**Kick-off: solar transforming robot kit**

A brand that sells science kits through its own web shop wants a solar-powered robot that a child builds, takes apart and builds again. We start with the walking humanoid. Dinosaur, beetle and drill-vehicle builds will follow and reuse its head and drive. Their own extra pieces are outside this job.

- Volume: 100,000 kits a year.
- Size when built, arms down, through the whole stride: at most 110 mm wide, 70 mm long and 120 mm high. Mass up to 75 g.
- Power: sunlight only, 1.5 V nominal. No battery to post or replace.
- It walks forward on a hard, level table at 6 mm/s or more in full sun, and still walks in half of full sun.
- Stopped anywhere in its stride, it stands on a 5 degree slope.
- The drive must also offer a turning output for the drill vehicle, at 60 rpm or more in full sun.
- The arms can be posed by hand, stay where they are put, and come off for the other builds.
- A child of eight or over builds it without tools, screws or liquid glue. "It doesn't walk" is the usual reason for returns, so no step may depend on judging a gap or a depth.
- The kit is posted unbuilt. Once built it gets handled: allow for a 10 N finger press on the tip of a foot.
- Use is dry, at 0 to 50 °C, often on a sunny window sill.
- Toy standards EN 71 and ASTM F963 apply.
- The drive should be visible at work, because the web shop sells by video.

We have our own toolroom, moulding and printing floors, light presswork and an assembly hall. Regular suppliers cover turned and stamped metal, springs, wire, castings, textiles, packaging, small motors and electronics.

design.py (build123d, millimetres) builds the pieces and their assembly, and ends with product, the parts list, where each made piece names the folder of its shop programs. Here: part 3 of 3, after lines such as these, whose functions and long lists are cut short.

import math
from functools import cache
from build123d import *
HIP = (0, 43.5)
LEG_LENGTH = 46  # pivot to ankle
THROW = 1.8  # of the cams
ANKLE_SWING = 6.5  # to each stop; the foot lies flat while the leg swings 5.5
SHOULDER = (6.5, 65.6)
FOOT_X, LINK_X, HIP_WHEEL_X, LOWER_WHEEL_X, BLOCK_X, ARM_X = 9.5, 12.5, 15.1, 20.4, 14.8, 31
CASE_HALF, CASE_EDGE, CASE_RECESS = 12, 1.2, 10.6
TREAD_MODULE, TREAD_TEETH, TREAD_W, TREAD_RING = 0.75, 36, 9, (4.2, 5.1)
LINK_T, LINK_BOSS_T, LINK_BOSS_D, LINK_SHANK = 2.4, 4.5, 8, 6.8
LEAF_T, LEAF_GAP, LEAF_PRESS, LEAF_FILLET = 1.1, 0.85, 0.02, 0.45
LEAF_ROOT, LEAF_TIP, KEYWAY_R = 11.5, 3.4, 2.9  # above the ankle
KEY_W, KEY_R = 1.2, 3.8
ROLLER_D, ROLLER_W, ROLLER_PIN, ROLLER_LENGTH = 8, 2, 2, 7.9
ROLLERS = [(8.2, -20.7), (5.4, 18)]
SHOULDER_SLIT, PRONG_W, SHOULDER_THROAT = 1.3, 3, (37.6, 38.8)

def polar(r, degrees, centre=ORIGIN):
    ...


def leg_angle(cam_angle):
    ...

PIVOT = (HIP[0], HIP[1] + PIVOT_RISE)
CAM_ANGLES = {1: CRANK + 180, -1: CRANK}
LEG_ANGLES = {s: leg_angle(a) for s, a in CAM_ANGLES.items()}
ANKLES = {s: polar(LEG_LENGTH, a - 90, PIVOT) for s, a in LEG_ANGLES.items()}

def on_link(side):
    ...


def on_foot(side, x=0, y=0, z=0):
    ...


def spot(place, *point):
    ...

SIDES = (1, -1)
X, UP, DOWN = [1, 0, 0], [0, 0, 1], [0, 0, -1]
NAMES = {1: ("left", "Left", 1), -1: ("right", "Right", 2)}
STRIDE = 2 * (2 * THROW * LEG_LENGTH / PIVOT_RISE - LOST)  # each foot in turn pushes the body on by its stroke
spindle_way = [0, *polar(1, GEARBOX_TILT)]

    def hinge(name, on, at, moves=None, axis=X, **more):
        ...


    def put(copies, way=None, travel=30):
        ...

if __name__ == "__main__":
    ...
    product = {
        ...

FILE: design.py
        "order": [
            {"group": "motor", "steps": [put("Motor can-1, Motor shaft-1"), put("Small pinion-1", X, 8)]},
            {"group": "long shaft", "steps": [put("Long shaft-1"), put("Output gear-1", [-1, 0, 0], 14)]},
            {"group": "short shaft", "steps": [put("Short shaft-1"), put("Output gear-2", [-1, 0, 0], 10)]},
            {"group": "spindle", "steps": [put("Round shaft-3"), put("Large pinion-1", [-v for v in spindle_way], 10), put("Drill coupling-1", spindle_way, 12)]},
            {"group": "head", "steps": [put("Head-1"), put("Foam strip-1, Foam strip-2", UP, 10), put("Solar panel-1, Solar cells-1, Solder pad-1, Solder pad-2", UP, 10),
                                        put("Eye sticker-1", X, 8), put("Eye sticker-2", [-1, 0, 0], 8)]},
            put("Right gearbox half-1"),
            put("Cam-2", [-1, 0, 0]),  # it centres the long shaft and is its stop while the gears go in
            put("@motor", X),
            put("Round shaft-1, Round shaft-2", X),
            put("@long shaft", X),
            put("@short shaft", X),
            put("Compound gear-3", X),
            put("Compound gear-2", X),
            put("Compound gear-1", X),
            put("@spindle", X),
            put("Crown gear-1", X),
            put("Left gearbox half-1", X),
            put("Cam-1", X),
        ],
        "spec": {"size": [95, 55, 105], "grams": 55, "volts": 1.5},
    }

    for s, (side, Side, n) in NAMES.items():
        out, case, foot, link = [s, 0, 0], f"{Side} gearbox half-1", f"{Side} foot-1", f"Leg link-{n}"
        rollers = {f"{side} toe roller": f"Roller-{2 * n - 1}", f"{side} heel roller": f"Roller-{2 * n}"}
        ankle = [LEG_ANGLES[s] - ANKLE_SWING, LEG_ANGLES[s] + ANKLE_SWING]
        product["bodies"] |= {f"{side} leg": [link], f"{side} foot": [foot], f"{side} wheel": [f"Lower wheel-{n}", f"Wheel sticker-{n}"],
                              f"{side} arm": [f"{Side} arm-1", f"Blade-{n}"], **{name: [copy] for name, copy in rollers.items()}}
        product["joins"] += [
            ["Long shaft-1", f"Cam-{n}", "press"], [f"Cam-{n}", f"Hip wheel-{n}", "press"],
            [f"{Side} small arm-1", case, "press"], [f"{Side} face-1", case, "press"], [f"{Side} shoulder-1", case, "press"],
            [f"{Side} face-1", "Head-1", "press"], [f"{Side} face-1", f"{Side} collar-1", "press"], [f"{Side} arm-1", f"Blade-{n}", "press"],
            [f"Foam strip-{n}", "Head-1", "glue"], [f"Foam strip-{n}", "Solar panel-1", "glue"], [f"Eye sticker-{n}", "Head-1", "glue"],
            [f"Visor sticker-{n}", f"{Side} face-1", "glue"], [f"Mouth sticker-{n}", f"{Side} face-1", "glue"],
            *([copy, foot, "snap"] for copy in (*rollers.values(), f"Lower wheel-{n}")), [f"{Side} arm-1", f"{Side} shoulder-1", "snap"],
            [f"Wheel sticker-{n}", f"Lower wheel-{n}", "glue"], [f"Hip sticker-{n}", f"Hip wheel-{n}", "glue"],
        ]
        product["joints"] += [
            hinge(f"{side} leg", "frame", [s * CASE_HALF, *PIVOT]),
            # The floor turns the ankle against the link's leaves as the leg swings; the two ankles pull opposite ways and keep the body upright
            hinge(f"{side} ankle", f"{side} leg", [s * (LINK_X + LINK_T), *ANKLES[s]], f"{side} foot", range=ankle, holds_by=[link, foot]),
            hinge(f"{side} wheel", f"{side} foot", [s * (LOWER_WHEEL_X + TREAD_W / 2), *ANKLES[s]]),
            *(hinge(name, f"{side} foot", spot(on_foot(s, x, y, ROLLER_D / 2))) for name, (x, y) in zip(rollers, ROLLERS)),
            hinge(f"{side} shoulder", "frame", [s * sum(SHOULDER_THROAT) / 2, *SHOULDER], f"{side} arm", holds_by=[f"{Side} shoulder-1", f"{Side} arm-1"]),
        ]
        for rear, end in ((1, "rear"), (-1, "front")):
            xs, root = sorted(s * rear * x for x in (KEY_W / 2 - 0.2, KEY_W / 2 + LEAF_T + 0.2)), LEAF_ROOT - LEG_LENGTH - LEAF_FILLET - 0.1
            product["limbs"].append({"name": f"{side} {end} leaf", "of": link, "box": [[xs[0], LEAF_TIP - LEG_LENGTH - 0.2, -0.1], [xs[1], root, LINK_BOSS_T + 0.1]],
                                     "at": spot(on_link(s), sum(xs) / 2, root, LINK_BOSS_T / 2), "axis": [rear, 0, 0], "range": [0, 5]})
            product["followers"].append({"joint": f"{side} {end} leaf", "between": [link, foot], "toward": -1})
        product["stops"] += [{"joint": f"{side} ankle", "at": end, "between": [foot, link]} for end in ankle]
        product["loops"].append({"between": [f"{side} leg", "hip"], "type": "slot", "at": [s * (LINK_X + LINK_T / 2), *polar(THROW, CAM_ANGLES[s], HIP)], "axis": X,
                                 "along": [0, *polar(1, LEG_ANGLES[s] - 90)]})
        product["followers"].append({"joint": f"{side} wheel", "between": [f"Lower wheel-{n}", f"Hip wheel-{n}"], "pushed": True})
        product["order"] += [
            put(f"{Side} small arm-1", out, 20), put(f"{Side} face-1", out),
            put(f"Visor sticker-{n}", [0, -1, 0], 20), put(f"Mouth sticker-{n}", [0, -1, 0], 20),
            {"group": f"{side} leg", "steps": [put(foot), put(", ".join(rollers.values()), DOWN, 10), put(link, out, 22)]},
            put(f"@{side} leg", out), put(f"Hip wheel-{n}", out), put(f"Lower wheel-{n}", out), put(f"Hip sticker-{n}, Wheel sticker-{n}", out, 10),
        ]
    product["order"].append(put("@head", UP, 12))
    for s, (side, Side, n) in NAMES.items():
        product["order"] += [put(f"{Side} shoulder-1", [s, 0, 0]), put(f"{Side} collar-1", [s, 0, 0]), put(f"{Side} arm-1", [s, 0, 0]), put(f"Blade-{n}", [s, 0, 0], 15)]

    product["show"] = [
        {"move": {"hip": -turn, "roll": STRIDE * turn / 360, **{f"{NAMES[s][0]} ankle": LEG_ANGLES[s] - leg_angle(CAM_ANGLES[s] - turn) for s in SIDES}}, "seconds": 0.2, "steady": True}
        for turn in range(30, 721, 30)
    ] + [{"move": {"left shoulder": -40, "right shoulder": -60}, "seconds": 1.2}]
